**Background**

Steel stockyards and fabrication shops move plate standing on edge, from racks to cutting tables and welding bays. One rigger works with one crane. He needs a vertical plate clamp: a device that hangs on the crane hook, takes a single upright plate by its top edge, and lets go only when he wants it to. We expect to sell 4,000 a year.

**Goals**

- Lift one upright steel plate of 500 kg to 2 t, 5 to 25 mm thick and up to 250 HB.
- Keep hold of the plate when the hoist goes slack, with a shackle and sling end of 1 kg resting on the clamp.
- Stay open unaided while the rigger sets it over the plate. Opening takes one gloved hand and at most 80 N.
- Leave the top 30 mm of the plate unmarked, since it may carry a weld bevel. Shallow grip marks are accepted from there to 80 mm below the edge.
- Last 50,000 lifts, apart from the gripping faces. These must be replaceable in a yard workshop with hand tools, without cutting or welding.

**Constraints**

- Working load 2 t, with no permanent set at 1.5 times that load.
- The crane hook or shackle needs a clear opening of 40 mm.
- Some plates have ribs welded on up to the top edge, with 100 mm free between them, and the clamp must go on between two ribs, over all its projections.
- Mass at most 10 kg, because the rigger lifts it onto plates by hand.
- Outdoor use in rain and dust, from -20 °C to plates still warm at 100 °C.
- The clamp is for upright plate only. Turning plates up from flat is outside its use.

# The design

**What the plate asks of the grip**

Two tonnes is 19.6 kN. The plate hangs on friction at two faces, so a grip of 1.5 times the load needs a friction coefficient of 1/(2 × 1.5) = 0.33. Oily or painted plate won't give that to smooth jaws, so both faces must bite.

A screw clamp would have to be tightened to about 29 kN for every lift. On an M20 screw that is roughly 0.2 × 20 mm × 29 kN = 116 N m, which is too much for a quick one-handed job. I let the load do the squeezing: the hook pulls a toothed cam against a fixed pad.

I draw the jaw for plate up to 30 mm, so that a 25 mm plate goes in without care.

**Pulling the cam from above the plate**

The simplest clamp hangs the eye straight on the cam's tail. That tail sits 60 mm to the side of the slot's middle, and 19.6 kN × 60 mm = 1.2 kN m would tip the clamp. So the eye hangs over the slot, on a pin that slides in two upright tracks, and two links cranked round the slot carry the pull to the tail.

The links lean, so they also pull the eye pin sideways. On 30 mm plate that is 71/126 of the load, or 11 kN. Flats on the pin's ends spread it over the tracks: 11 kN / (2 × 11.2 × 6.5 mm) = 76 MPa.

The tail's arm is 32 mm. With the jaw closed, the links turn the cam with 31.7 mm × load. The plate's drag adds half the load at 54 mm. The cam meets the plate 32 mm above its pin, so the grip is (31.7 + 27)/32 = 1.83 times the load, or 36 kN. On 30 mm plate the same sum gives 1.44. It falls to about 1.35 where a single tooth stands high.

**Teeth that bite a light, hard plate**

The cam's toothed edge is an arc of 41 mm radius about a centre offset from the pin, so contact stays near the pad's height at every thickness. A 500 kg plate presses the teeth only a quarter as hard as a full load, so the tips are sharp, at R0.1. The pad has ring teeth with 0.1 mm crests. Both are 16MnCr5, case hardened, and neither may be tumbled or blasted after its teeth are cut.

**A frame that holds 36 kN apart**

Pad and cam pin force the slot open. The cam pin pushes outward with 36 - 9 = 27 kN, 80 mm below the slot's roof. That puts 2.2 kN m on the leg beside the slot. With a second moment of 0.54 million mm⁴ and 40 mm to the outer edge, the stress is about 160 MPa.

I give the wall 16 mm at the eye pin's tracks and the cam pin's bores. Two flat side plates of that thickness would add about 1.5 kg and use up the 10 kg. I use two forged halves with 7 mm walls and a raised band of 9 mm where the force runs. A one-piece body would need its 36 mm inner gap milled out of the solid.

The halves are 23MnB4, which can be welded with preheat and then tempered to 32 HRC. A weld in an 8 mm vee joins them down the back and round the toe of the jaw block, and a 10 mm rivet joins them at the neck.

The slot is 44 mm wide and 80 mm deep. Its 6.5 mm corners leave 31 mm of flat roof, so a 30 mm plate seats square.

**Pins that come out again**

The cam pin is 18 mm, in 42CrMo4. It carries 29 kN. With the reactions taken 4 mm inside the walls, 14.4 kN × 17 mm = 245 N m gives 430 MPa.

An M18 bolt with its lock nut would make the clamp about 98 mm thick before any thread stood out. A 3 mm head and a split pin keep the whole clamp to 81.5 mm.

The eye pin enters through a hole in the back half, 47 mm below its raised position. In use the links stop on the cam pin after 35 mm of travel, so the eye pin can reach that hole only when the cam pin is out.

**One lever to lock and to hold open**

A spring on the cam alone would keep the jaw shut, but the rigger would have to hold it open. An over-centre lever does both jobs. Swung in, it stretches a spring that pulls the links up. Swung out through 163° by the pull ring, its flanges press horns on the links down, and the horns drop into seats that hold the jaw 32 mm open.

Locked and empty, the spring pulls 2.24 N/mm × 25 mm = 56 N. The linkage passes on 0.72 of that, which is 40 N at the eye. The spring's line passes 16.6 mm from the pivot and the ring pulls at 67 mm, so the lock lets go at 14 N plus friction.

The spring is soft, with 2.3 mm wire and 19.5 coils, because its hooks tire first. On 30 mm plate it pulls 114 N, with about 1,010 MPa in the hooks.

**Making 4,000 a year**

- **Body halves, eye and cam** are drop forged. The volume pays for dies, and the shapes get draft, round corners and stock where they are milled.
- **Links and lever** are laser cut, since 4,000 sets hardly pay for stamping tools. The links are 6 mm 42CrMo4, hardened. The lever is 3 mm S235, bent to a channel with one bend radius.
- **Pins and pad** are turned from bar.
- **Lock spring and pull ring** are wound from wire, and the label is cut from film.
- **Bought:** rivet, M8 pad screw, two M10 dog point screws as the lever's pivots, their lock nuts, an 8 mm spring pin as the lever's stop, split pin and chain.

**Order of assembly**

1. Weld the halves, bore and harden them, set the rivet and powder coat.
2. Screw in the pad.
3. Stack links, cam, link pin and ear pin, and slide them in as a group.
4. Lower the eye, slide eye and links down to the access hole, push in the eye pin and draw them up.
5. Fit cam pin, split pin and stop pin.
6. Fit the lever with its anchor pins and chain, then pivot screws and nuts. The pull ring is already welded into the chain.
7. Hook on the spring with the lever thrown, proof test, and stick on the label.

**Check against the brief**

- **2 t, no set at 1.5 times:** to be proof tested. The highest stress I work out in the load path is in the cam pin, 650 MPa at that load, which hardened 42CrMo4 should stand.
- **5 to 25 mm plate:** met; the jaw closes fully and latches open at 32 mm.
- **500 kg at 250 HB:** to be tested. This is the weakest case, and it depends on sharp tips and clean, dry plate. Yard plate is wet and dusty, so the test must include that and worn tips. If it slips, the cam's tail needs a longer arm, which loads pin and frame harder.
- **Slack hoist with 1 kg on the eye:** met for that load, but missed with the crane hook straight in the eye. 40 N less about 20 N for the moving pieces leaves 20 N for a 10 N load. It won't carry a hook block. Set down on the eye, one would open the jaw and could drop the plate, so a sling must be fixed there that keeps the block clear. With its shackle it may weigh 1 kg, the load reckoned here, and it costs headroom. Its make, length and fixing have still to be worked out. Wire rope of 14 mm, a usual size for 2 t, weighs about 0.7 kg/m, so 1.4 m for two eyes and a short middle comes to about 1 kg before ferrules and shackle. That is too heavy, so the sling must be shorter or of lighter make. A textile sling is lighter, but would have to stand sharp plate edges and 50,000 lifts.
- **Stays open; 80 N at most:** the latch is met. One hand is missed with the clamp hanging free, where the other hand must hold the body. Question to the buyer: will it do if one hand opens the clamp on the plate just set down, where it latches for the next? The pull is to be tested; I estimate a peak of 50 N late in the throw.
- **Marks 30 to 80 mm below the edge:** met for their place; the pad covers 36 to 61 mm, and the cam bites within that band. Their depth isn't shown, and must be measured on soft plate at 2 t.
- **50,000 lifts:** to be tested. The spring's hooks are the limit, at an estimated 100,000.
- **Replaceable gripping faces:** met; one screw holds the pad, and the cam comes free once the lock spring is unhooked and the cam pin and eye pin are out. The label covers the hole for driving out the eye pin, so a cam change costs a label and a split pin.
- **40 mm hook opening:** met in the eye, 46 mm. The sling's upper end, which takes the crane hook, must be checked for the same 40 mm.
- **100 mm between ribs:** met, 81.5 mm.
- **10 kg:** met without the sling, 8.4 kg. With it the mass isn't shown until the sling is chosen; one of 1 kg would make it 8.4 + 1 = 9.4 kg.
- **Outdoor, -20 to 100 °C:** to be tested. The bearings are greased plain steel without seals and need regular care.

Three more drawbacks remain. The open lever stands more than 100 mm out from the plate, so plates packed close in a rack must be parted first. A second question to the buyer: do his racks leave that room? The lever must turn 51° on an empty jaw before the spring crosses its pivot, which makes a long throw. And the eye swings only in the clamp's own plane, so a pair of clamps needs a spreader.

The model below still lacks the sling. Its release waits for that, for every test still open in the list and for the buyer's two answers, since a no to either means a new lever.

design.py (build123d, millimetres) builds the pieces and their assembly, and ends with product, the parts list, where each made piece names the folder of its shop programs. Its other words: bodies: what moves as one, the first standing still; joins: how the copies of a body hold; joints: a tree, each at 0 in the pose drawn; after: joints that move first; holds_by: the pair that keeps a setting, or hand, or load; stops: copies that meet at the end of a range; loops: pins that close a linkage; springs: their two ends; order: each copy with the way it comes from, and how far; show: about six seconds of the product at work; stands: false if it is held, hung or bolted down; mounted: what a wall, door or bench holds; set: formed after fitting; slack: loose by nature, but captive; carries: the load of its use; yearly: how many are made in a year; spec: the ratings, loads, sizes and flows of such a product; aside: pushed off its place meanwhile.

FILE: design.py
"""Vertical plate lifting clamp, 2 t, for plate of 0 to 30 mm; drawn empty and locked."""
import functools
import math

from build123d import *

# Flat pieces lie in XY and stand upright in the product. x = 0 is the middle of the slot; a corner is (x, height, radius).


def polar(centre, radius, angle):
    return centre[0] + radius * math.cos(math.radians(angle)), centre[1] + radius * math.sin(math.radians(angle))


def bearing(start, end):
    return math.degrees(math.atan2(end[1] - start[1], end[0] - start[0]))


# Pins and pivots
CAM_AT, PIVOT_AT, STOP_AT, RIVET_AT = (39, 19), (77, 110), (42, 149), (40, 183)
EYE_PIN_AT = (0, 175)
TAIL_ARM, TAIL_ANGLE = 32, 50  # the link pin in the cam's tail: the jaw grips with 1.8 x the load on thin plate, 1.44 x on 30 mm
TAIL_AT = polar(CAM_AT, TAIL_ARM, TAIL_ANGLE)
EAR_AT, HOOK_AT, CHAIN_AT = (73, 60), polar(PIVOT_AT, 32, 136), (63.5, 175.5)  # the pins that carry spring and chain
STROKE, EYE_SWING, LOCK_SWING = 35.2, 40, 163  # travel of the eye, its swing to each side, and the throw of the lock lever

# Body
GAP, WEB, BAND = 36, 7, 9  # between the halves, their wall, the raised band on it
DRAFT, BAND_SLOPE, BAND_BLEND, EDGE_R = 5, 35, 4, 3
SLOT_X, THROAT, SLOT_R, WALL_STOCK = 22, 99, 6.5, 3
WALL_TOP = THROAT - 0.5
OUTLINE = [(WALL_STOCK - SLOT_X, 19, 8), (WALL_STOCK - SLOT_X, THROAT, SLOT_R), (SLOT_X, THROAT, SLOT_R), (SLOT_X, 0, 16), (64.5, 0, 24),
           (94.5, 116, 40), (55, 197, 32), (2, 215, 100), (-70, 195, 42), (-70, 31, 42)]
BAND_FOOT = [(-27, 34, 9), (-13, 90, 6), (8, 90, 6), (10, -4, 12), (62, -4, 27), (62, 117, 55), (21.5, 160, 50),
             (31, 232, 12), (-31, 232, 12), (-21.5, 160, 50), (-62, 117, 55), (-62, 66, 45)]
JAW_BLOCK = [(-90, 5, 8), (-5, 5, 8), (-5, 108, 8), (-90, 125, 8)]  # half on each inner face; it runs on round the slot's corner
BOSS_R = 11  # the rivet's spacer and its twin across the neck, between which the eye swings
INNER_BLEND, INNER_R, JOINT_STOCK = 3, 2, 1.5
VEE, VEE_PATH = 8, [(OUTLINE[-1][0], 130), OUTLINE[-1][:2], (-11, 17)]  # weld bevel at 45 degrees, down the back of the jaw block and round its toe
PIN_D, PIN_PLAY, PIN_LEAD, PIN_HOLE = 18, 0.06, 0.6, 18.2  # cam pin and eye pin; the eye pin's holes in eye and links
ACCESS_AT, ACCESS_D = (0, 128), 18.25  # the eye pin goes in through the back half, and gets there only while the cam pin is out
DRIFT_D = 5  # to drive the eye pin out; the label covers it
TOOLING_AT, TOOLING_D = (-16.5, 126), 6.6  # clamps each half for milling; the label covers the front one
TRACK_W, TRACK_DEPTH, TRACK_TOP, TRACK_FOOT = 14.4, 7, EYE_PIN_AT[1] + 15, ACCESS_AT[1] - 12  # blind, greased track of the eye pin
TRACK_L, TRACK_Z = TRACK_TOP - TRACK_FOOT, (TRACK_TOP + TRACK_FOOT) / 2
RIVET_D, RIVET_HOLE, RIVET_HEAD, RIVET_RISE = 10, 10.2, 17.5, 6
STOP_D, STOP_L = 8, 50  # ISO 8752 spring pin
PIVOT_D, PIVOT_L, DOG_D, DOG_L, PIVOT_KEY = 10, 25, 7, 5, 5  # ISO 4028 M10 x 25; the lever turns on the dog points
INNER, OUTER, FACE = GAP / 2, GAP / 2 + WEB, GAP / 2 + WEB + BAND
PARTING = INNER + WEB / 2

# Pad
PAD_Z, PAD_FACE, PAD_D, PAD_L, PAD_PLAY = 50, -15, 25, 22, 0.25
PAD_SEAT = PAD_FACE - PAD_L
GROOVE_DEPTH, GROOVE_RADII = 1.7, (2, 5.5, 9, 12.5)  # 90 degree vees that leave sharp ring teeth, with crests 0.1 wide
SCREW_D, SCREW_L, SCREW_HOLE, SCREW_BORE, SCREW_SEAT = 8, 25, 9, 14, -52  # ISO 4762 M8 x 25, fitted with thread lock
PAD_DRILL, PAD_DRILL_DEPTH, PAD_TAP_DEPTH, PAD_LEAD = 6.8, 16, 13, 0.8
PAD_POINT = PAD_DRILL / 2 / math.tan(math.radians(70))

# Cam, about its pin
CAM_T, HUB_R, TAIL_R, CAM_EDGE = 20, 16, 13, 1.5
GRIP_CENTRE, GRIP_R = (-13, 32), 41  # the toothed arc meets every plate within 6 of the pad's axis
TEETH, FIRST_TOOTH, TOOTH_STEP, TOOTH_H, TIP_ROUND = 11, 180, 7.5, 1.6, 0.1  # sharp tips, which bite into hard plate under a light load
ROOT_R = 2.1  # round roots for a 4 mm end mill
NOSE_R, NOSE_ANGLE, TOOTH_STOCK = 5, 169, 2
CAM_TAIL, NOSE_AT = polar((0, 0), TAIL_ARM, TAIL_ANGLE), polar(GRIP_CENTRE, GRIP_R - NOSE_R, NOSE_ANGLE)
CAM_BLANK = [(-49.4, 39, 6), (*GRIP_CENTRE, GRIP_R + TOOTH_STOCK), (-14.5, -15.2, -4), (0, 0, HUB_R),
             (*CAM_TAIL, TAIL_R), (3, 43, -12), (-22.5, 36, 5.5), (-33, 82.2, -40)]  # the hollow by the tail clears the spring's hook

# Lifting eye, about its pin
EYE_T, RING_D, HOOK_D, RING_UP, SHANK_W, NECK_R, NECK_UP = 20, 103, 46, 129.5, 33, 90, 36
EYE_EDGE, HOOK_EDGE = 7.5, 8.5
EYE_PIN_L, FLATS, FLAT_L = GAP + 2 * TRACK_DEPTH - 1, 14, 7.5  # the flats on the pin's ends slide in the tracks

# Links
LINK_T, SIDE_PLAY = 6, 0.75
HORN, HEEL = (84.5, 97.5, 5), (40.4, 62.8, 7)  # the lever bears on the horn; the heel meets the cam pin at the end of the stroke
LINK = [(*EYE_PIN_AT, 16), (-22, 117, -40), HEEL, (*TAIL_AT, 14), (*EAR_AT, 6.5), HORN, (68, 94, -8), (27.5, 139, 12)]  # cranked round the slot
STACK = GAP - 2 * SIDE_PLAY  # over the links, and over the lever
FORK = STACK - 2 * LINK_T  # between the links, with room for cam and eye as forged
# Link pin and ear pin are caught by their shoulders, and the links by the body: all comes apart to change the cam
LINK_PIN_D, LINK_END_D, LINK_END_HOLE, JOURNAL_R, LINK_SINK = 16, 13, 13.2, 0.8, 14.6
ANCHOR_D, ANCHOR_END, ANCHOR_PLAY, ANCHOR_SINK, ANCHOR_LEAD = 7.5, 5, 0.1, 7, 0.3
WAIST_D, WAIST_L = 5.5, 4.5  # keeps the spring's hook, or the chain, in the middle of its pin

# Lock lever and its spring
SHEET, BEND_R, LEVER_HOLE = 3, 3, 7.3
LEVER_BACK, LEVER_WEB = STOP_AT[0] + STOP_D / 2, (146, 164)  # locked, its web lies on the stop pin
# Thrown, the flanges press the horns down; their toes pass over the horns, which drop into the seats and hold the jaw 32 open
TOE, SEAT = (*polar(PIVOT_AT, 32, 86), 4), (*polar(PIVOT_AT, 40.5, 92), -5.1)
FLANGE = [(52.5, LEVER_WEB[0] - 2.5, -2.5), (*HOOK_AT, 7), (*PIVOT_AT, 9), (83, 116.5, 9), TOE, SEAT, (*CHAIN_AT, 7), (53, LEVER_WEB[1] + 4, -4)]
THROW = [(33, 0), (60, -6.5), (110, -15.4), (130, -23.3), (146, -32.3), (154, -33.9), (162, -33.4)]  # the lever's angle, and where it puts the eye
SPRING_WIRE, SPRING_D, SPRING_COILS = 2.3, 21, 19.5  # pulls 56 N locked on an empty jaw and 114 N on 30 mm plate; about 38 N when thrown
SPRING_FREE = 57.5  # where its pull would be nil: the coils lie shut at 73.4, with 35.5 N of initial tension
SPRING_OVER = (WAIST_D + SPRING_WIRE) / 2  # each hook passes round its pin
SPRING_L = math.dist(EAR_AT, HOOK_AT) + 2 * SPRING_OVER
SPRING_ANGLE = bearing(EAR_AT, HOOK_AT)
SPRING_FOOT = polar(EAR_AT, -SPRING_OVER, SPRING_ANGLE)

# Chain and pull ring
WIRE, CHAIN_P, CHAIN_W, CHAIN_ANGLES = 4, 32, 16, (-63, -61)  # DIN 5685-C
PULL_R, PULL_WIRE, PULL_ALONG, PULL_TURN, PULL_HANGS = 26, 4.5, 27, 47, 120
BEAD_D, BEAD_L, BEAD_ANGLE = 6.5, 4, 46
CHAIN_EYE = CHAIN_W / 2 - WIRE  # inside radius of a link's end
CHAIN_TOP = polar(CHAIN_AT, CHAIN_EYE - (WAIST_D + ANCHOR_PLAY) / 2, CHAIN_ANGLES[0])
CHAIN_KNEE = polar(CHAIN_TOP, CHAIN_P - 2 * CHAIN_EYE, CHAIN_ANGLES[0])
PULL_AT = polar(CHAIN_KNEE, PULL_ALONG, CHAIN_ANGLES[1])

# Cam pin and label
HEAD_D, HEAD_T, SPLIT_D, SPLIT_END, CENTRE_DEPTH = 21, 3, 4, 7, 2.5
SPLIT_Z = -FACE - SPLIT_D / 2 - 0.5
LABEL_W, LABEL_H, LABEL_R, LABEL_T, LABEL_Z = 41, 26, 1.5, 0.2, 119


def rounded(corners):
    """A face within these corners, each with its own radius."""
    with BuildSketch(mode=Mode.PRIVATE) as shape:
        with BuildLine():
            FilletPolyline([c[:2] for c in corners], radius=[c[2] for c in corners], close=True)
        make_face()
    return shape.face()


def belt(wheels):
    """A face whose outline runs anticlockwise round circles (x, y, radius) like a belt; a negative radius is a hollow."""
    runs = []
    for (*a, ra), (*b, rb) in zip(wheels, wheels[1:] + wheels[:1]):
        side = bearing(a, b) + math.degrees(math.asin((ra - rb) / math.dist(a, b))) - 90
        runs.append((polar(a, ra, side), polar(b, rb, side)))
    with BuildSketch(mode=Mode.PRIVATE) as shape:
        with BuildLine():
            for run, following in zip(runs, runs[1:] + runs[:1]):
                TangentArc(run[1], following[0], tangent=Line(*run) % 1)
        make_face()
    return shape.face()


def level(part, z):
    return part.edges().filter_by(lambda e: abs(e.bounding_box().min.Z - z) + abs(e.bounding_box().max.Z - z) < 1e-3)


def die_side(relief, height, slope, blend, edge):
    """What one die forms of a body half: half the wall, from the parting up, and the relief that stands on it."""
    with BuildPart(mode=Mode.PRIVATE) as side:
        Box(400, 600, WEB / 2, align=(Align.CENTER, Align.CENTER, Align.MIN))
        for face in relief:
            extrude(Pos(0, 0, WEB / 2) * face, height, dir=(0, 0, 1), taper=slope)
        fillet(level(side, WEB / 2).filter_by(lambda e: e.length < 300), blend)
        fillet(level(side, WEB / 2 + height), blend)
        extrude(rounded(OUTLINE), WEB / 2 + height + 1, dir=(0, 0, 1), taper=DRAFT, mode=Mode.INTERSECT)
        fillet(side.edges(Select.NEW).filter_by(lambda e: e.bounding_box().min.Z > 1), edge)
    return side.part


@functools.cache
def body_forging():
    with BuildSketch(mode=Mode.PRIVATE) as inside:
        add(rounded(JAW_BLOCK))
        with Locations(RIVET_AT, (-RIVET_AT[0], RIVET_AT[1])):
            Circle(BOSS_R)
    outer = die_side([rounded(BAND_FOOT)], BAND, BAND_SLOPE, BAND_BLEND, EDGE_R)
    inner = die_side(inside.faces(), INNER + JOINT_STOCK, DRAFT + 2, INNER_BLEND, INNER_R)
    with BuildPart(mode=Mode.PRIVATE) as forging:
        with Locations((0, 0, PARTING)):
            add(outer)
            add(inner.mirror(Plane.XY))
    return forging.part


def vee_line():
    with BuildLine(mode=Mode.PRIVATE) as seam:
        FilletPolyline(VEE_PATH, radius=OUTLINE[-1][2])
    return seam.wire()


def body_half():
    with BuildPart(mode=Mode.PRIVATE) as half:
        add(body_forging())
        split(bisect_by=Plane.XY)  # joint face
        with BuildSketch(Plane.XZ.offset(-VEE_PATH[0][1])):
            with Locations((VEE_PATH[0][0], 0)):
                RegularPolygon(VEE, 4)
        sweep(path=vee_line(), mode=Mode.SUBTRACT)
        with BuildSketch():  # the wall that the plate runs along
            with Locations((-SLOT_X, WALL_TOP)):
                RectangleRounded(SLOT_X, THROAT, SLOT_R, align=(Align.MIN, Align.MAX))
        extrude(amount=FACE, mode=Mode.SUBTRACT)
        with BuildSketch(Plane.XY.offset(INNER)):
            with Locations((0, TRACK_Z)):
                SlotOverall(TRACK_L, TRACK_W, rotation=90)
        extrude(amount=TRACK_DEPTH, mode=Mode.SUBTRACT)
        for at, d in ((CAM_AT, PIN_D), (PIVOT_AT, PIVOT_D), (STOP_AT, STOP_D), (RIVET_AT, RIVET_HOLE), (ACCESS_AT, DRIFT_D), (TOOLING_AT, TOOLING_D)):
            with Locations(at):
                Hole(d / 2)
        for x, d, length in ((PAD_SEAT, PAD_D, PAD_L), (PAD_SEAT, SCREW_HOLE, SCREW_SEAT - PAD_SEAT), (SCREW_SEAT, SCREW_BORE, -SCREW_L)):
            with BuildSketch(Plane.YZ.offset(x)):  # pad seat and screw hole, bored on the seam after welding
                with Locations((PAD_Z, 0)):
                    Circle(d / 2)
            extrude(amount=length, mode=Mode.SUBTRACT)
    return half.part


def make_front_half():
    return body_half()


def make_back_half():
    with BuildPart() as half:
        add(body_half().mirror(Plane.XY))
        with Locations((*ACCESS_AT, -INNER)):
            Hole(ACCESS_D / 2, FACE)
    return half.part


def eye_forging():
    with BuildPart(mode=Mode.PRIVATE) as eye:
        with BuildSketch():
            neck = SHANK_W / 2 + NECK_R
            add(belt([(0, 0, SHANK_W / 2), (neck, NECK_UP, -NECK_R), (0, RING_UP, RING_D / 2), (-neck, NECK_UP, -NECK_R)]))
            with Locations((0, RING_UP)):
                Circle(HOOK_D / 2, mode=Mode.SUBTRACT)
        extrude(amount=EYE_T / 2, taper=DRAFT)
        fillet(eye.faces().sort_by(Axis.Z)[-1].inner_wires()[0].edges(), HOOK_EDGE)
        fillet(eye.faces().sort_by(Axis.Z)[-1].outer_wire().edges(), EYE_EDGE)
        mirror(about=Plane.XY)
    return eye.part


def make_lifting_eye():
    with BuildPart() as eye:
        add(eye_forging())
        Hole(PIN_HOLE / 2)
    return eye.part


def cam_forging():
    with BuildPart(mode=Mode.PRIVATE) as cam:
        extrude(belt(CAM_BLANK), CAM_T / 2, dir=(0, 0, 1), taper=DRAFT)
        fillet(level(cam, CAM_T / 2), CAM_EDGE)
        mirror(about=Plane.XY)
    return cam.part


def tooth_outline():
    """Nose, teeth and run-out at the hub; the rest of the outline passes clear of the forging."""
    wheels = [(*NOSE_AT, NOSE_R)]
    for k in range(TEETH):
        angle = FIRST_TOOTH + k * TOOTH_STEP
        wheels.append((*polar(GRIP_CENTRE, GRIP_R - TOOTH_H + ROOT_R, angle - TOOTH_STEP / 2), -ROOT_R))
        wheels.append((*polar(GRIP_CENTRE, GRIP_R - TIP_ROUND, angle), TIP_ROUND))
    return belt(wheels + [(-18.4, -10.2, -3.5), (-4.8, -20, 10), (50, 0, 10), (30, 60, 10)])


def make_cam():
    with BuildPart() as cam:
        add(cam_forging())
        extrude(tooth_outline(), CAM_T, both=True, mode=Mode.INTERSECT)
        Hole(PIN_D / 2)
        with Locations(CAM_TAIL):
            Hole(LINK_PIN_D / 2)
    return cam.part


def make_link():
    with BuildPart() as link:
        extrude(belt(LINK), LINK_T / 2, both=True)
        for at, d in ((EYE_PIN_AT, PIN_HOLE), (EAR_AT, ANCHOR_END + ANCHOR_PLAY)):
            with Locations(at):
                Hole(d / 2)
        with Locations(Location((*TAIL_AT, LINK_T / 2)), Location((*TAIL_AT, -LINK_T / 2), (180, 0, 0))):
            CounterSinkHole(LINK_END_HOLE / 2, LINK_SINK / 2, counter_sink_angle=90)  # clears the link pin's fillet, either way round
    return link.part


def make_lock_lever():
    with BuildPart() as lever:
        with BuildSketch(Plane.XZ.offset(-LEVER_WEB[0])) as channel:
            with Locations((LEVER_BACK, 0)):
                Rectangle(60, STACK, align=(Align.MIN, Align.CENTER))
            fillet(channel.vertices().group_by(Axis.X)[0], BEND_R + SHEET)
            with Locations((LEVER_BACK + SHEET, 0)):
                RectangleRounded(70, STACK - 2 * SHEET, BEND_R, align=(Align.MIN, Align.CENTER), mode=Mode.SUBTRACT)
        extrude(amount=-200)
        with BuildSketch(Plane.XZ):  # below the web the flanges stay flat
            with GridLocations(0, STACK - SHEET, 1, 2):
                Rectangle(200, SHEET)
        extrude(amount=-LEVER_WEB[0])
        extrude(belt(FLANGE + [(0, sum(LEVER_WEB) / 2, (LEVER_WEB[1] - LEVER_WEB[0]) / 2)]), STACK, both=True, mode=Mode.INTERSECT)
        with Locations(PIVOT_AT):
            Hole(LEVER_HOLE / 2)
        for at in (HOOK_AT, CHAIN_AT):
            with Locations((*at, STACK / 2)):
                CounterSinkHole((ANCHOR_END + ANCHOR_PLAY) / 2, ANCHOR_SINK / 2, counter_sink_angle=90)
            with Locations((*at, 0)):
                Cylinder((ANCHOR_D + ANCHOR_PLAY) / 2, STACK, align=(Align.CENTER, Align.CENTER, Align.MAX), mode=Mode.SUBTRACT)
    return lever.part


def turned(profile):
    """A round piece from its outline (radius, z), bottom to top."""
    with BuildPart(mode=Mode.PRIVATE) as piece:
        with BuildSketch(Plane.XZ):
            Polygon((0, profile[0][1]), *profile, (0, profile[-1][1]), align=None)
        revolve(axis=Axis.Z)
    return piece.part


def both_ends(end):
    """The outline of a pin whose ends are alike."""
    return [(r, -z) for r, z in end[::-1]] + end


def make_link_pin():
    with BuildPart() as pin:
        Cylinder(LINK_END_D / 2, STACK)
        chamfer(pin.edges().filter_by(GeomType.CIRCLE), PIN_LEAD)
        Cylinder((LINK_PIN_D - PIN_PLAY) / 2, FORK)
        fillet([level(pin, z).sort_by(SortBy.RADIUS)[0] for z in (FORK / 2, -FORK / 2)], JOURNAL_R)
    return pin.part


def waisted(shoulder):
    """From the middle of an ear or anchor pin to the root of its thin end."""
    return [(WAIST_D / 2, WAIST_L / 2), (ANCHOR_D / 2, WAIST_L / 2), (ANCHOR_D / 2, shoulder), (ANCHOR_END / 2, shoulder)]


def make_ear_pin():
    return turned(both_ends(waisted(FORK / 2) + [(ANCHOR_END / 2, STACK / 2 - ANCHOR_LEAD), (ANCHOR_END / 2 - ANCHOR_LEAD, STACK / 2)]))


def anchor_pin(end):
    """Plain in the lever's back flange; its shoulder meets the front flange, so riveting doesn't squeeze the channel."""
    return turned([(ANCHOR_D / 2, -STACK / 2), (ANCHOR_D / 2, -WAIST_L / 2), (WAIST_D / 2, -WAIST_L / 2), *waisted(STACK / 2 - SHEET), *end])


def make_anchor_pin():
    return anchor_pin([(ANCHOR_END / 2, (STACK - ANCHOR_SINK + ANCHOR_END) / 2), (ANCHOR_SINK / 2, STACK / 2)])


def make_eye_pin():
    with BuildPart() as pin:
        Cylinder((PIN_D - PIN_PLAY) / 2, EYE_PIN_L)
        chamfer(pin.edges().filter_by(GeomType.CIRCLE), PIN_LEAD)
        with BuildSketch(Plane.XZ):
            with GridLocations(FLATS + PIN_D, EYE_PIN_L, 2, 2):
                Rectangle(PIN_D, 2 * FLAT_L)
        extrude(amount=PIN_D, both=True, mode=Mode.SUBTRACT)
    return pin.part


def make_cam_pin():
    with BuildPart() as pin:
        with Locations((0, 0, FACE)):
            Cylinder(HEAD_D / 2, HEAD_T, align=(Align.CENTER, Align.CENTER, Align.MIN))
            Cylinder((PIN_D - PIN_PLAY) / 2, FACE - SPLIT_Z + SPLIT_END, align=(Align.CENTER, Align.CENTER, Align.MAX))
        chamfer(level(pin, FACE + HEAD_T) + level(pin, SPLIT_Z - SPLIT_END), PIN_LEAD)
        with Locations((0, 0, SPLIT_Z - SPLIT_END)):  # centre for turning and grinding
            Cone(CENTRE_DEPTH * math.tan(math.radians(30)), 0, CENTRE_DEPTH, align=(Align.CENTER, Align.CENTER, Align.MIN), mode=Mode.SUBTRACT)
        with Locations((0, 0, SPLIT_Z)):  # for an ISO 1234 split pin
            Cylinder(SPLIT_D / 2, 2 * PIN_D, rotation=(90, 0, 0), mode=Mode.SUBTRACT)
    return pin.part


def make_pad():
    with BuildPart() as pad:
        Cylinder((PAD_D - PAD_PLAY) / 2, PAD_L, align=(Align.CENTER, Align.CENTER, Align.MIN))
        chamfer(level(pad, 0), PAD_LEAD)
        with BuildSketch(Plane.XZ):
            with Locations([(radius, PAD_L) for radius in GROOVE_RADII]):
                RegularPolygon(GROOVE_DEPTH, 4)
        revolve(axis=Axis.Z, mode=Mode.SUBTRACT)
        add(turned([(SCREW_D / 2, 0), (SCREW_D / 2, PAD_TAP_DEPTH), (PAD_DRILL / 2, PAD_TAP_DEPTH), (PAD_DRILL / 2, PAD_DRILL_DEPTH),
                    (0.01, PAD_DRILL_DEPTH + PAD_POINT)]), mode=Mode.SUBTRACT)
    return pad.part

def make_lock_spring():
    hook = (SPRING_D - SPRING_WIRE) / 2
    with BuildPart() as spring:
        with Locations((0, 0, hook), (0, 0, SPRING_L - hook)):
            Torus(hook - SPRING_WIRE / 2, SPRING_WIRE / 2, rotation=(90, 0, 0))
        with Locations((0, 0, SPRING_L / 2)):
            Cylinder(SPRING_D / 2, SPRING_L - 2 * hook)
            Cylinder(SPRING_D / 2 - SPRING_WIRE, SPRING_L - 2 * hook, mode=Mode.SUBTRACT)
        with Locations((0, 0, SPRING_OVER), (0, 0, SPRING_L - SPRING_OVER)):  # the pins
            Cylinder((WAIST_D + ANCHOR_PLAY) / 2, SPRING_D, rotation=(90, 0, 0), mode=Mode.SUBTRACT)
    return spring.part


def make_pull_ring():
    with BuildPart() as ring:
        Torus(PULL_R, PULL_WIRE / 2)
        with Locations((PULL_R, 0)):  # the upset ends of the butt weld
            Cylinder(BEAD_D / 2, BEAD_L, rotation=(90, 0, 0))
    return ring.part


def make_label():
    with BuildPart() as label:
        with BuildSketch():
            RectangleRounded(LABEL_W, LABEL_H, LABEL_R)
        extrude(amount=LABEL_T)
    return label.part

# Bought parts


def make_chain():
    """Two welded links as they lie on the lever: one flat, one on edge."""
    with BuildPart() as link:
        with BuildSketch(Plane.YZ):
            with Locations(((CHAIN_W - WIRE) / 2, 0)):
                Circle(WIRE / 2)
        r, side = (CHAIN_W - WIRE) / 2, CHAIN_P / 2 - CHAIN_EYE
        sweep(path=belt([(side, 0, r), (-side, 0, r)]).outer_wire())
    flat = Location(polar(CHAIN_TOP, side, CHAIN_ANGLES[0]), CHAIN_ANGLES[0])
    on_edge = Location(polar(CHAIN_KNEE, CHAIN_P / 2 + CHAIN_EYE - 0.05, CHAIN_ANGLES[1]), CHAIN_ANGLES[1]) * Rotation(90, 0, 0)
    return Part([place * link.part.solid() for place in (flat, on_edge)])


def make_stop_pin():
    wall, taper, slit = 1.5, 1.8, 1
    with BuildPart() as pin:
        Cylinder(STOP_D / 2, STOP_L, align=(Align.CENTER, Align.CENTER, Align.MAX))
        chamfer(pin.edges().filter_by(GeomType.CIRCLE), taper, wall / 2)
        Hole(STOP_D / 2 - wall)
        with Locations((0, -STOP_D / 2)):
            Box(slit, STOP_D, 2 * STOP_L, mode=Mode.SUBTRACT)
    return pin.part


def make_pivot_screw():
    top = PIVOT_L - DOG_L
    with BuildPart() as screw:
        add(turned([(DOG_D / 2, -DOG_L), (DOG_D / 2, 0), (PIVOT_D / 2 - 1, 0), (PIVOT_D / 2, 1), (PIVOT_D / 2, top - 1), (PIVOT_D / 2 - 1, top)]))
        with BuildSketch(Plane.XY.offset(top)):
            RegularPolygon(PIVOT_KEY / 2, 6, major_radius=False)
        extrude(amount=-6, mode=Mode.SUBTRACT)
    return screw.part


def make_rivet():
    with BuildPart() as rivet:
        with BuildSketch(Plane.XZ):
            with BuildLine():
                Polyline((0, RIVET_RISE), (0, -OUTER), (RIVET_D / 2, -OUTER), (RIVET_D / 2, 0), (RIVET_HEAD / 2, 0))
                TangentArc((0, RIVET_RISE), (RIVET_HEAD / 2, 0), tangent=(1, 0))
            make_face()
        revolve(axis=Axis.Z)
        mirror(about=Plane.XY.offset(-OUTER))
    return rivet.part


def make_lock_nut():
    with BuildPart() as nut:
        with BuildSketch():
            RegularPolygon(8, 6, major_radius=False)
        extrude(amount=11.4)
        add(turned([(8, 0), (9.7, 1), (9.7, 7.4), (8, 8.4), (7.5, 8.4), (7.5, 10.3), (6.4, 11.4)]), mode=Mode.INTERSECT)
        Hole(PIVOT_D / 2)
    return nut.part


def make_pad_screw():
    with BuildPart() as screw:
        add(turned([(3.4, -SCREW_L), (SCREW_D / 2, 0.6 - SCREW_L), (SCREW_D / 2, 0), (6.5, 0), (6.5, 7.2), (5.8, 8)]))
        with BuildSketch(Plane.XY.offset(8)):
            RegularPolygon(3, 6, major_radius=False)
        extrude(amount=-4.4, mode=Mode.SUBTRACT)
    return screw.part


def make_split_pin():
    """Half-round wire: the eye is driven home on one side of the cam pin, and the legs are opened close on the other."""
    gap, wire, straight = 0.04, 1.8, PIN_D / 2 - 1.4
    with BuildPart() as pin:
        with BuildSketch() as section:
            Circle(wire)
            split(bisect_by=Plane.YZ.offset(gap))
        with BuildLine(Plane.XZ) as path:
            Line((gap, -straight), (gap, straight))
            foot = JernArc((gap, straight), (0, 1), 2 * wire, -45)
            JernArc(foot @ 1, foot % 1, (foot @ 1).X * math.sqrt(2), 135)
            bend = JernArc((gap, -straight), (0, -1), 2 * wire, 60)
            PolarLine(bend @ 1, 6, -30)
        sweep(section.sketch, path.line)
        mirror(about=Plane.YZ)
    return pin.part


def upright(at=(0, 0), side=0, turn=(0, 0, 0)):
    """The place of a flat piece in the product, so far toward the front."""
    return Location((at[0], -side, at[1]), (90, 0, 0)) * Rotation(*turn)


def point(at, side=0):
    return [at[0], -side, at[1]]


if __name__ == "__main__":
    link, anchor, pivot_screw, lock_nut = make_link(), make_anchor_pin(), make_pivot_screw(), make_lock_nut()
    hung = upright(PULL_AT, 0, (0, -PULL_TURN, 0)) * Location(polar((0, 0), -PULL_R, PULL_HANGS))
    assembly = Compound(children=[
        upright() * make_front_half(),  # Front half-1
        upright() * make_back_half(),  # Back half-1
        upright(RIVET_AT, OUTER) * make_rivet(),  # Body rivet-1
        upright((PAD_SEAT, PAD_Z), 0, (0, 90, 0)) * make_pad(),  # Pad-1
        upright((SCREW_SEAT, PAD_Z), 0, (0, -90, 0)) * make_pad_screw(),  # Pad screw-1
        upright(CAM_AT) * make_cam(),  # Cam-1
        upright(CAM_AT) * make_cam_pin(),  # Cam pin-1
        upright(CAM_AT, SPLIT_Z, (-90, 0, 0)) * make_split_pin(),  # Split pin-1
        *[upright(side=way * (STACK - LINK_T) / 2) * link for way in (1, -1)],  # Link
        upright(TAIL_AT) * make_link_pin(),  # Link pin-1
        upright(EAR_AT) * make_ear_pin(),  # Ear pin-1
        upright(EYE_PIN_AT) * make_lifting_eye(),  # Lifting eye-1
        upright(EYE_PIN_AT) * make_eye_pin(),  # Eye pin-1
        upright() * make_lock_lever(),  # Lock lever-1
        *[upright(at) * anchor for at in (HOOK_AT, CHAIN_AT)],  # Anchor pin
        *[upright(PIVOT_AT, way * INNER, (90 - way * 90, 0, 0)) * pivot_screw for way in (1, -1)],  # Pivot screw
        *[upright(PIVOT_AT, way * OUTER, (90 - way * 90, 0, 0)) * lock_nut for way in (1, -1)],  # Lock nut
        upright(STOP_AT, STOP_L / 2, (0, 0, -90)) * make_stop_pin(),  # Stop pin-1
        Location(point(SPRING_FOOT), (0, 90 - SPRING_ANGLE, 0)) * make_lock_spring(),  # Lock spring-1
        upright() * make_chain(),  # Chain-1
        hung * Rotation(0, 0, BEAD_ANGLE) * make_pull_ring(),  # Pull ring-1
        upright((0, LABEL_Z), FACE) * make_label(),  # Label-1
    ])

ORANGE, BLACK = "#ff6410 paint", "blackened steel"
FRONT, BACK, ACROSS = [0, -1, 0], [0, 1, 0], [0, 1, 0]
BODY = ["Front half-1", "Back half-1", "Body rivet-1", "Pad-1", "Pad screw-1"]
THROWN = [{"move": {"lock": lock, "lift": lift, "pull": -45 - 0.55 * lock}, "seconds": 0.25, "steady": True} for lock, lift in THROW]


def pivot_thread(way):
    return [{"male": False, "d": PIVOT_D, "pitch": 1.5, "from": [*PIVOT_AT, way * OUTER], "to": [*PIVOT_AT, way * INNER]}]


product = {
    "name": "Vertical plate lifting clamp, 2 t",
    "yearly": 4000,
    "pieces": {
        "Front half": {"folder": "front_half", "material": "bolt steel 23MnB4", "finish": ORANGE, "threads": pivot_thread(1)},
        "Back half": {"folder": "back_half", "material": "bolt steel 23MnB4", "finish": ORANGE, "threads": pivot_thread(-1)},
        "Lifting eye": {"folder": "lifting_eye", "material": "alloy steel 42CrMo4", "finish": ORANGE},
        "Cam": {"folder": "cam", "material": "case-hardening steel 16MnCr5", "finish": "#8a7c70 steel"},
        "Pad": {"folder": "pad", "material": "case-hardening steel 16MnCr5", "finish": BLACK,
                "threads": [{"male": False, "d": SCREW_D, "pitch": 1.25, "from": [0, 0, 0], "to": [0, 0, PAD_TAP_DEPTH]}]},
        "Link": {"folder": "link", "material": "alloy steel 42CrMo4", "finish": BLACK},
        "Cam pin": {"folder": "cam_pin", "material": "alloy steel 42CrMo4", "finish": BLACK},
        "Eye pin": {"folder": "eye_pin", "material": "alloy steel 42CrMo4", "finish": BLACK},
        "Link pin": {"folder": "link_pin", "material": "alloy steel 42CrMo4", "finish": BLACK},
        "Ear pin": {"folder": "ear_pin", "material": "bolt steel 23MnB4", "finish": BLACK},
        "Anchor pin": {"folder": "anchor_pin", "material": "bolt steel 23MnB4", "finish": BLACK, "set": True},
        "Lock lever": {"folder": "lock_lever", "material": "mild steel S235", "finish": BLACK},
        "Lock spring": {"folder": "lock_spring", "material": "spring steel", "finish": BLACK},
        "Pull ring": {"folder": "pull_ring", "material": "structural steel S355", "finish": BLACK},
        "Label": {"folder": "label", "material": "PET", "finish": "white plastic"},
        "Body rivet": {"bought": f"RIVET {RIVET_D}x{2 * OUTER:g}", "finish": ORANGE},
        "Pad screw": {"bought": f"ISO4762 M{SCREW_D}x{SCREW_L}", "finish": BLACK},
        "Pivot screw": {"bought": "dog point set screw ISO 4028 M10 x 25, 45H, zinc flake", "material": "alloy steel", "finish": "zinc steel", "grams": 10,
                        "threads": [{"male": True, "d": PIVOT_D, "pitch": 1.5, "from": [0, 0, PIVOT_L - DOG_L], "to": [0, 0, 0]}]},
        "Lock nut": {"bought": "ISO7040 M10", "finish": "zinc steel"},
        "Stop pin": {"bought": "slotted spring pin ISO 8752 8 x 50, heavy duty, 42.76 kN", "material": "spring steel", "finish": "zinc steel", "grams": 11},
        "Split pin": {"bought": "cotter ISO 1234 4 x 28, zinc plated", "material": "mild steel", "finish": "zinc steel", "grams": 3.2, "set": True},
        "Chain": {"bought": "link chain DIN5685-C 4 x 32, 2 links, 100 kg, black", "material": "mild steel", "finish": BLACK, "grams": 17},
    },
    "bodies": {
        "frame": ["Front half-1", "Back half-1"],
        "slider": ["Eye pin-1"],
        "eye": ["Lifting eye-1"],
        "links": ["Link-1", "Link-2", "Link pin-1", "Ear pin-1", "Lock spring-1"],  # the spring swings on its pins
        "cam": ["Cam-1"],
        "lever": ["Lock lever-1", "Anchor pin-1", "Anchor pin-2"],
        "pull": ["Chain-1", "Pull ring-1"],  # both chain links and the ring swing loose in each other
    },
    "joins": [
        ["Front half-1", "Back half-1", "weld"],  # MAG, preheated, filling the vee down the back and round the toe of the jaw block, before hardening
        ["Label-1", "Front half-1", "glue"],
        *[["Stop pin-1", half, "press"] for half in ("Front half-1", "Back half-1")],
        *[[pin, "Lock lever-1", "stake"] for pin in ("Anchor pin-1", "Anchor pin-2")],
        ["Pull ring-1", "Chain-1", "linked"],
    ],
    "joints": [
        {"name": "lift", "type": "slide", "on": "frame", "moves": "slider", "at": point(EYE_PIN_AT), "axis": [0, 0, 1], "range": [-STROKE, 0], "holds_by": "load",
         "after": {"pull": -15}},  # the spring nudges the loose ring aside
        {"name": "swing", "type": "hinge", "on": "slider", "moves": "eye", "at": point(EYE_PIN_AT), "axis": ACROSS, "range": [-EYE_SWING, EYE_SWING], "holds_by": "load"},
        {"name": "cam", "type": "hinge", "on": "frame", "moves": "cam", "at": point(CAM_AT), "axis": ACROSS},
        {"name": "link", "type": "hinge", "on": "cam", "moves": "links", "at": point(TAIL_AT), "axis": ACROSS},
        {"name": "lock", "type": "hinge", "on": "frame", "moves": "lever", "at": point(PIVOT_AT), "axis": ACROSS, "range": [0, LOCK_SWING],
         "after": {"lift": -STROKE, "pull": -130}},
        {"name": "pull", "type": "hinge", "on": "lever", "moves": "pull", "at": point(CHAIN_AT), "axis": ACROSS, "slack": True},
    ],
    "loops": [{"between": ["links", "slider"], "at": point(EYE_PIN_AT), "axis": ACROSS}],
    "stops": [
        {"joint": "lift", "at": 0, "between": ["Cam-1", "Pad-1"]},
        {"joint": "lift", "at": -STROKE, "between": ["Link-1", "Cam pin-1"]},
        *[{"joint": "swing", "at": way * EYE_SWING, "between": ["Lifting eye-1", "Front half-1"]} for way in (1, -1)],
        {"joint": "lock", "at": 0, "between": ["Lock lever-1", "Stop pin-1"]},
        {"joint": "lock", "at": LOCK_SWING, "between": ["Lock lever-1", "Link-1"]},
    ],
    "springs": [{"copy": "Lock spring-1", "from": ["links", point(EAR_AT)], "to": ["lever", point(HOOK_AT)]}],
    "order": [
        {"put": ["Back half-1"]},
        {"put": ["Front half-1"], "from": FRONT, "travel": 40},
        {"put": ["Body rivet-1"], "from": FRONT, "travel": 60},
        {"put": ["Pad-1"], "path": [[17, 0, 0], [0, -60, 0]]},
        {"put": ["Pad screw-1"], "from": [-1, 0, 0], "travel": 50},
        {"group": "jaw", "steps": [
            {"put": ["Link-2"]},
            {"put": ["Link pin-1", "Ear pin-1"], "from": FRONT, "travel": 20},
            {"put": ["Cam-1"], "from": FRONT, "travel": 40},
            {"put": ["Link-1"], "from": FRONT, "travel": 20}]},
        {"put": ["@jaw"], "from": [0.5, 0, -0.87], "travel": 250},
        {"put": ["Lifting eye-1"], "from": [0, 0, 1], "travel": 80},
        # Eye and links are slid down the body to the access hole, take their pin, and are drawn up the tracks again
        {"put": ["Eye pin-1"], "from": BACK, "travel": 65, "aside": {copy: [0, 0, EYE_PIN_AT[1] - ACCESS_AT[1]] for copy in BODY}},
        {"put": ["Cam pin-1"], "from": FRONT, "travel": 85},
        {"put": ["Split pin-1"], "from": [0, 0, 1], "travel": 30},
        {"put": ["Stop pin-1"], "from": FRONT, "travel": 55},
        {"group": "lock", "steps": [
            {"put": ["Lock lever-1"]},
            {"put": ["Anchor pin-1"], "from": BACK, "travel": 40},
            {"put": ["Chain-1"], "from": [1, 0, 0], "travel": 40},
            {"put": ["Anchor pin-2"], "from": BACK, "travel": 40, "aside": {"Chain-1": point(polar((0, 0), (WAIST_D + ANCHOR_PLAY) / 2 - CHAIN_EYE, CHAIN_ANGLES[0]))}}]},
        {"put": ["@lock"], "from": [0.8, 0, 0.6], "travel": 60},
        {"put": ["Pivot screw-1"], "from": FRONT, "travel": 30},
        {"put": ["Pivot screw-2"], "from": BACK, "travel": 30},
        {"put": ["Lock nut-1"], "from": FRONT, "travel": 20},
        {"put": ["Lock nut-2"], "from": BACK, "travel": 20},
        # The spring is hooked on with the lever thrown, and stretched by closing it
        {"put": ["Lock spring-1"], "path": [[2, 0, 0], [35, 0, -60]]},
        # The ring is welded shut in the chain and blackened beforehand, and swings clear of the spring
        {"put": ["Pull ring-1"], "from": [1, 0, 0], "travel": 40},
        {"put": ["Label-1"], "from": FRONT, "travel": 10},
    ],
    "show": [
        {"move": {"pull": -45}, "seconds": 0.4},
        *THROWN,
        {"move": THROWN[-1]["move"], "seconds": 0.6},
        *THROWN[-2::-1],
        {"move": {"lock": 0, "pull": -45}, "seconds": 0.3},
        {"move": {"pull": 0, "swing": 25}, "seconds": 0.7},
        {"move": {"swing": 0}, "seconds": 0.7},
    ],
    "stands": False,
    "mounted": ["Lifting eye-1"],
    "carries": [{"on": ["Cam-1", "Pad-1"], "newtons": 19600}],
    "spec": {"size": [187, None, 356], "grams": 8400, "use": "outdoor", "celsius": [-20, 100],
             # The drive is the crane's hook, pulling with the plate's weight
             "work": [{"drive": "lift", "by": "motor", "rated": 19600, "out": "cam", "travel": 59, "newtons": 400000}],
             "loads": [{"on": "Pad-1", "newtons": 36000, "way": [-1, 0, 0], "at": [PAD_FACE, 0, PAD_Z]},
                       {"on": "Cam-1", "newtons": 36000, "way": [1, 0, 0], "at": [PAD_FACE, 0, PAD_Z]}]},
}
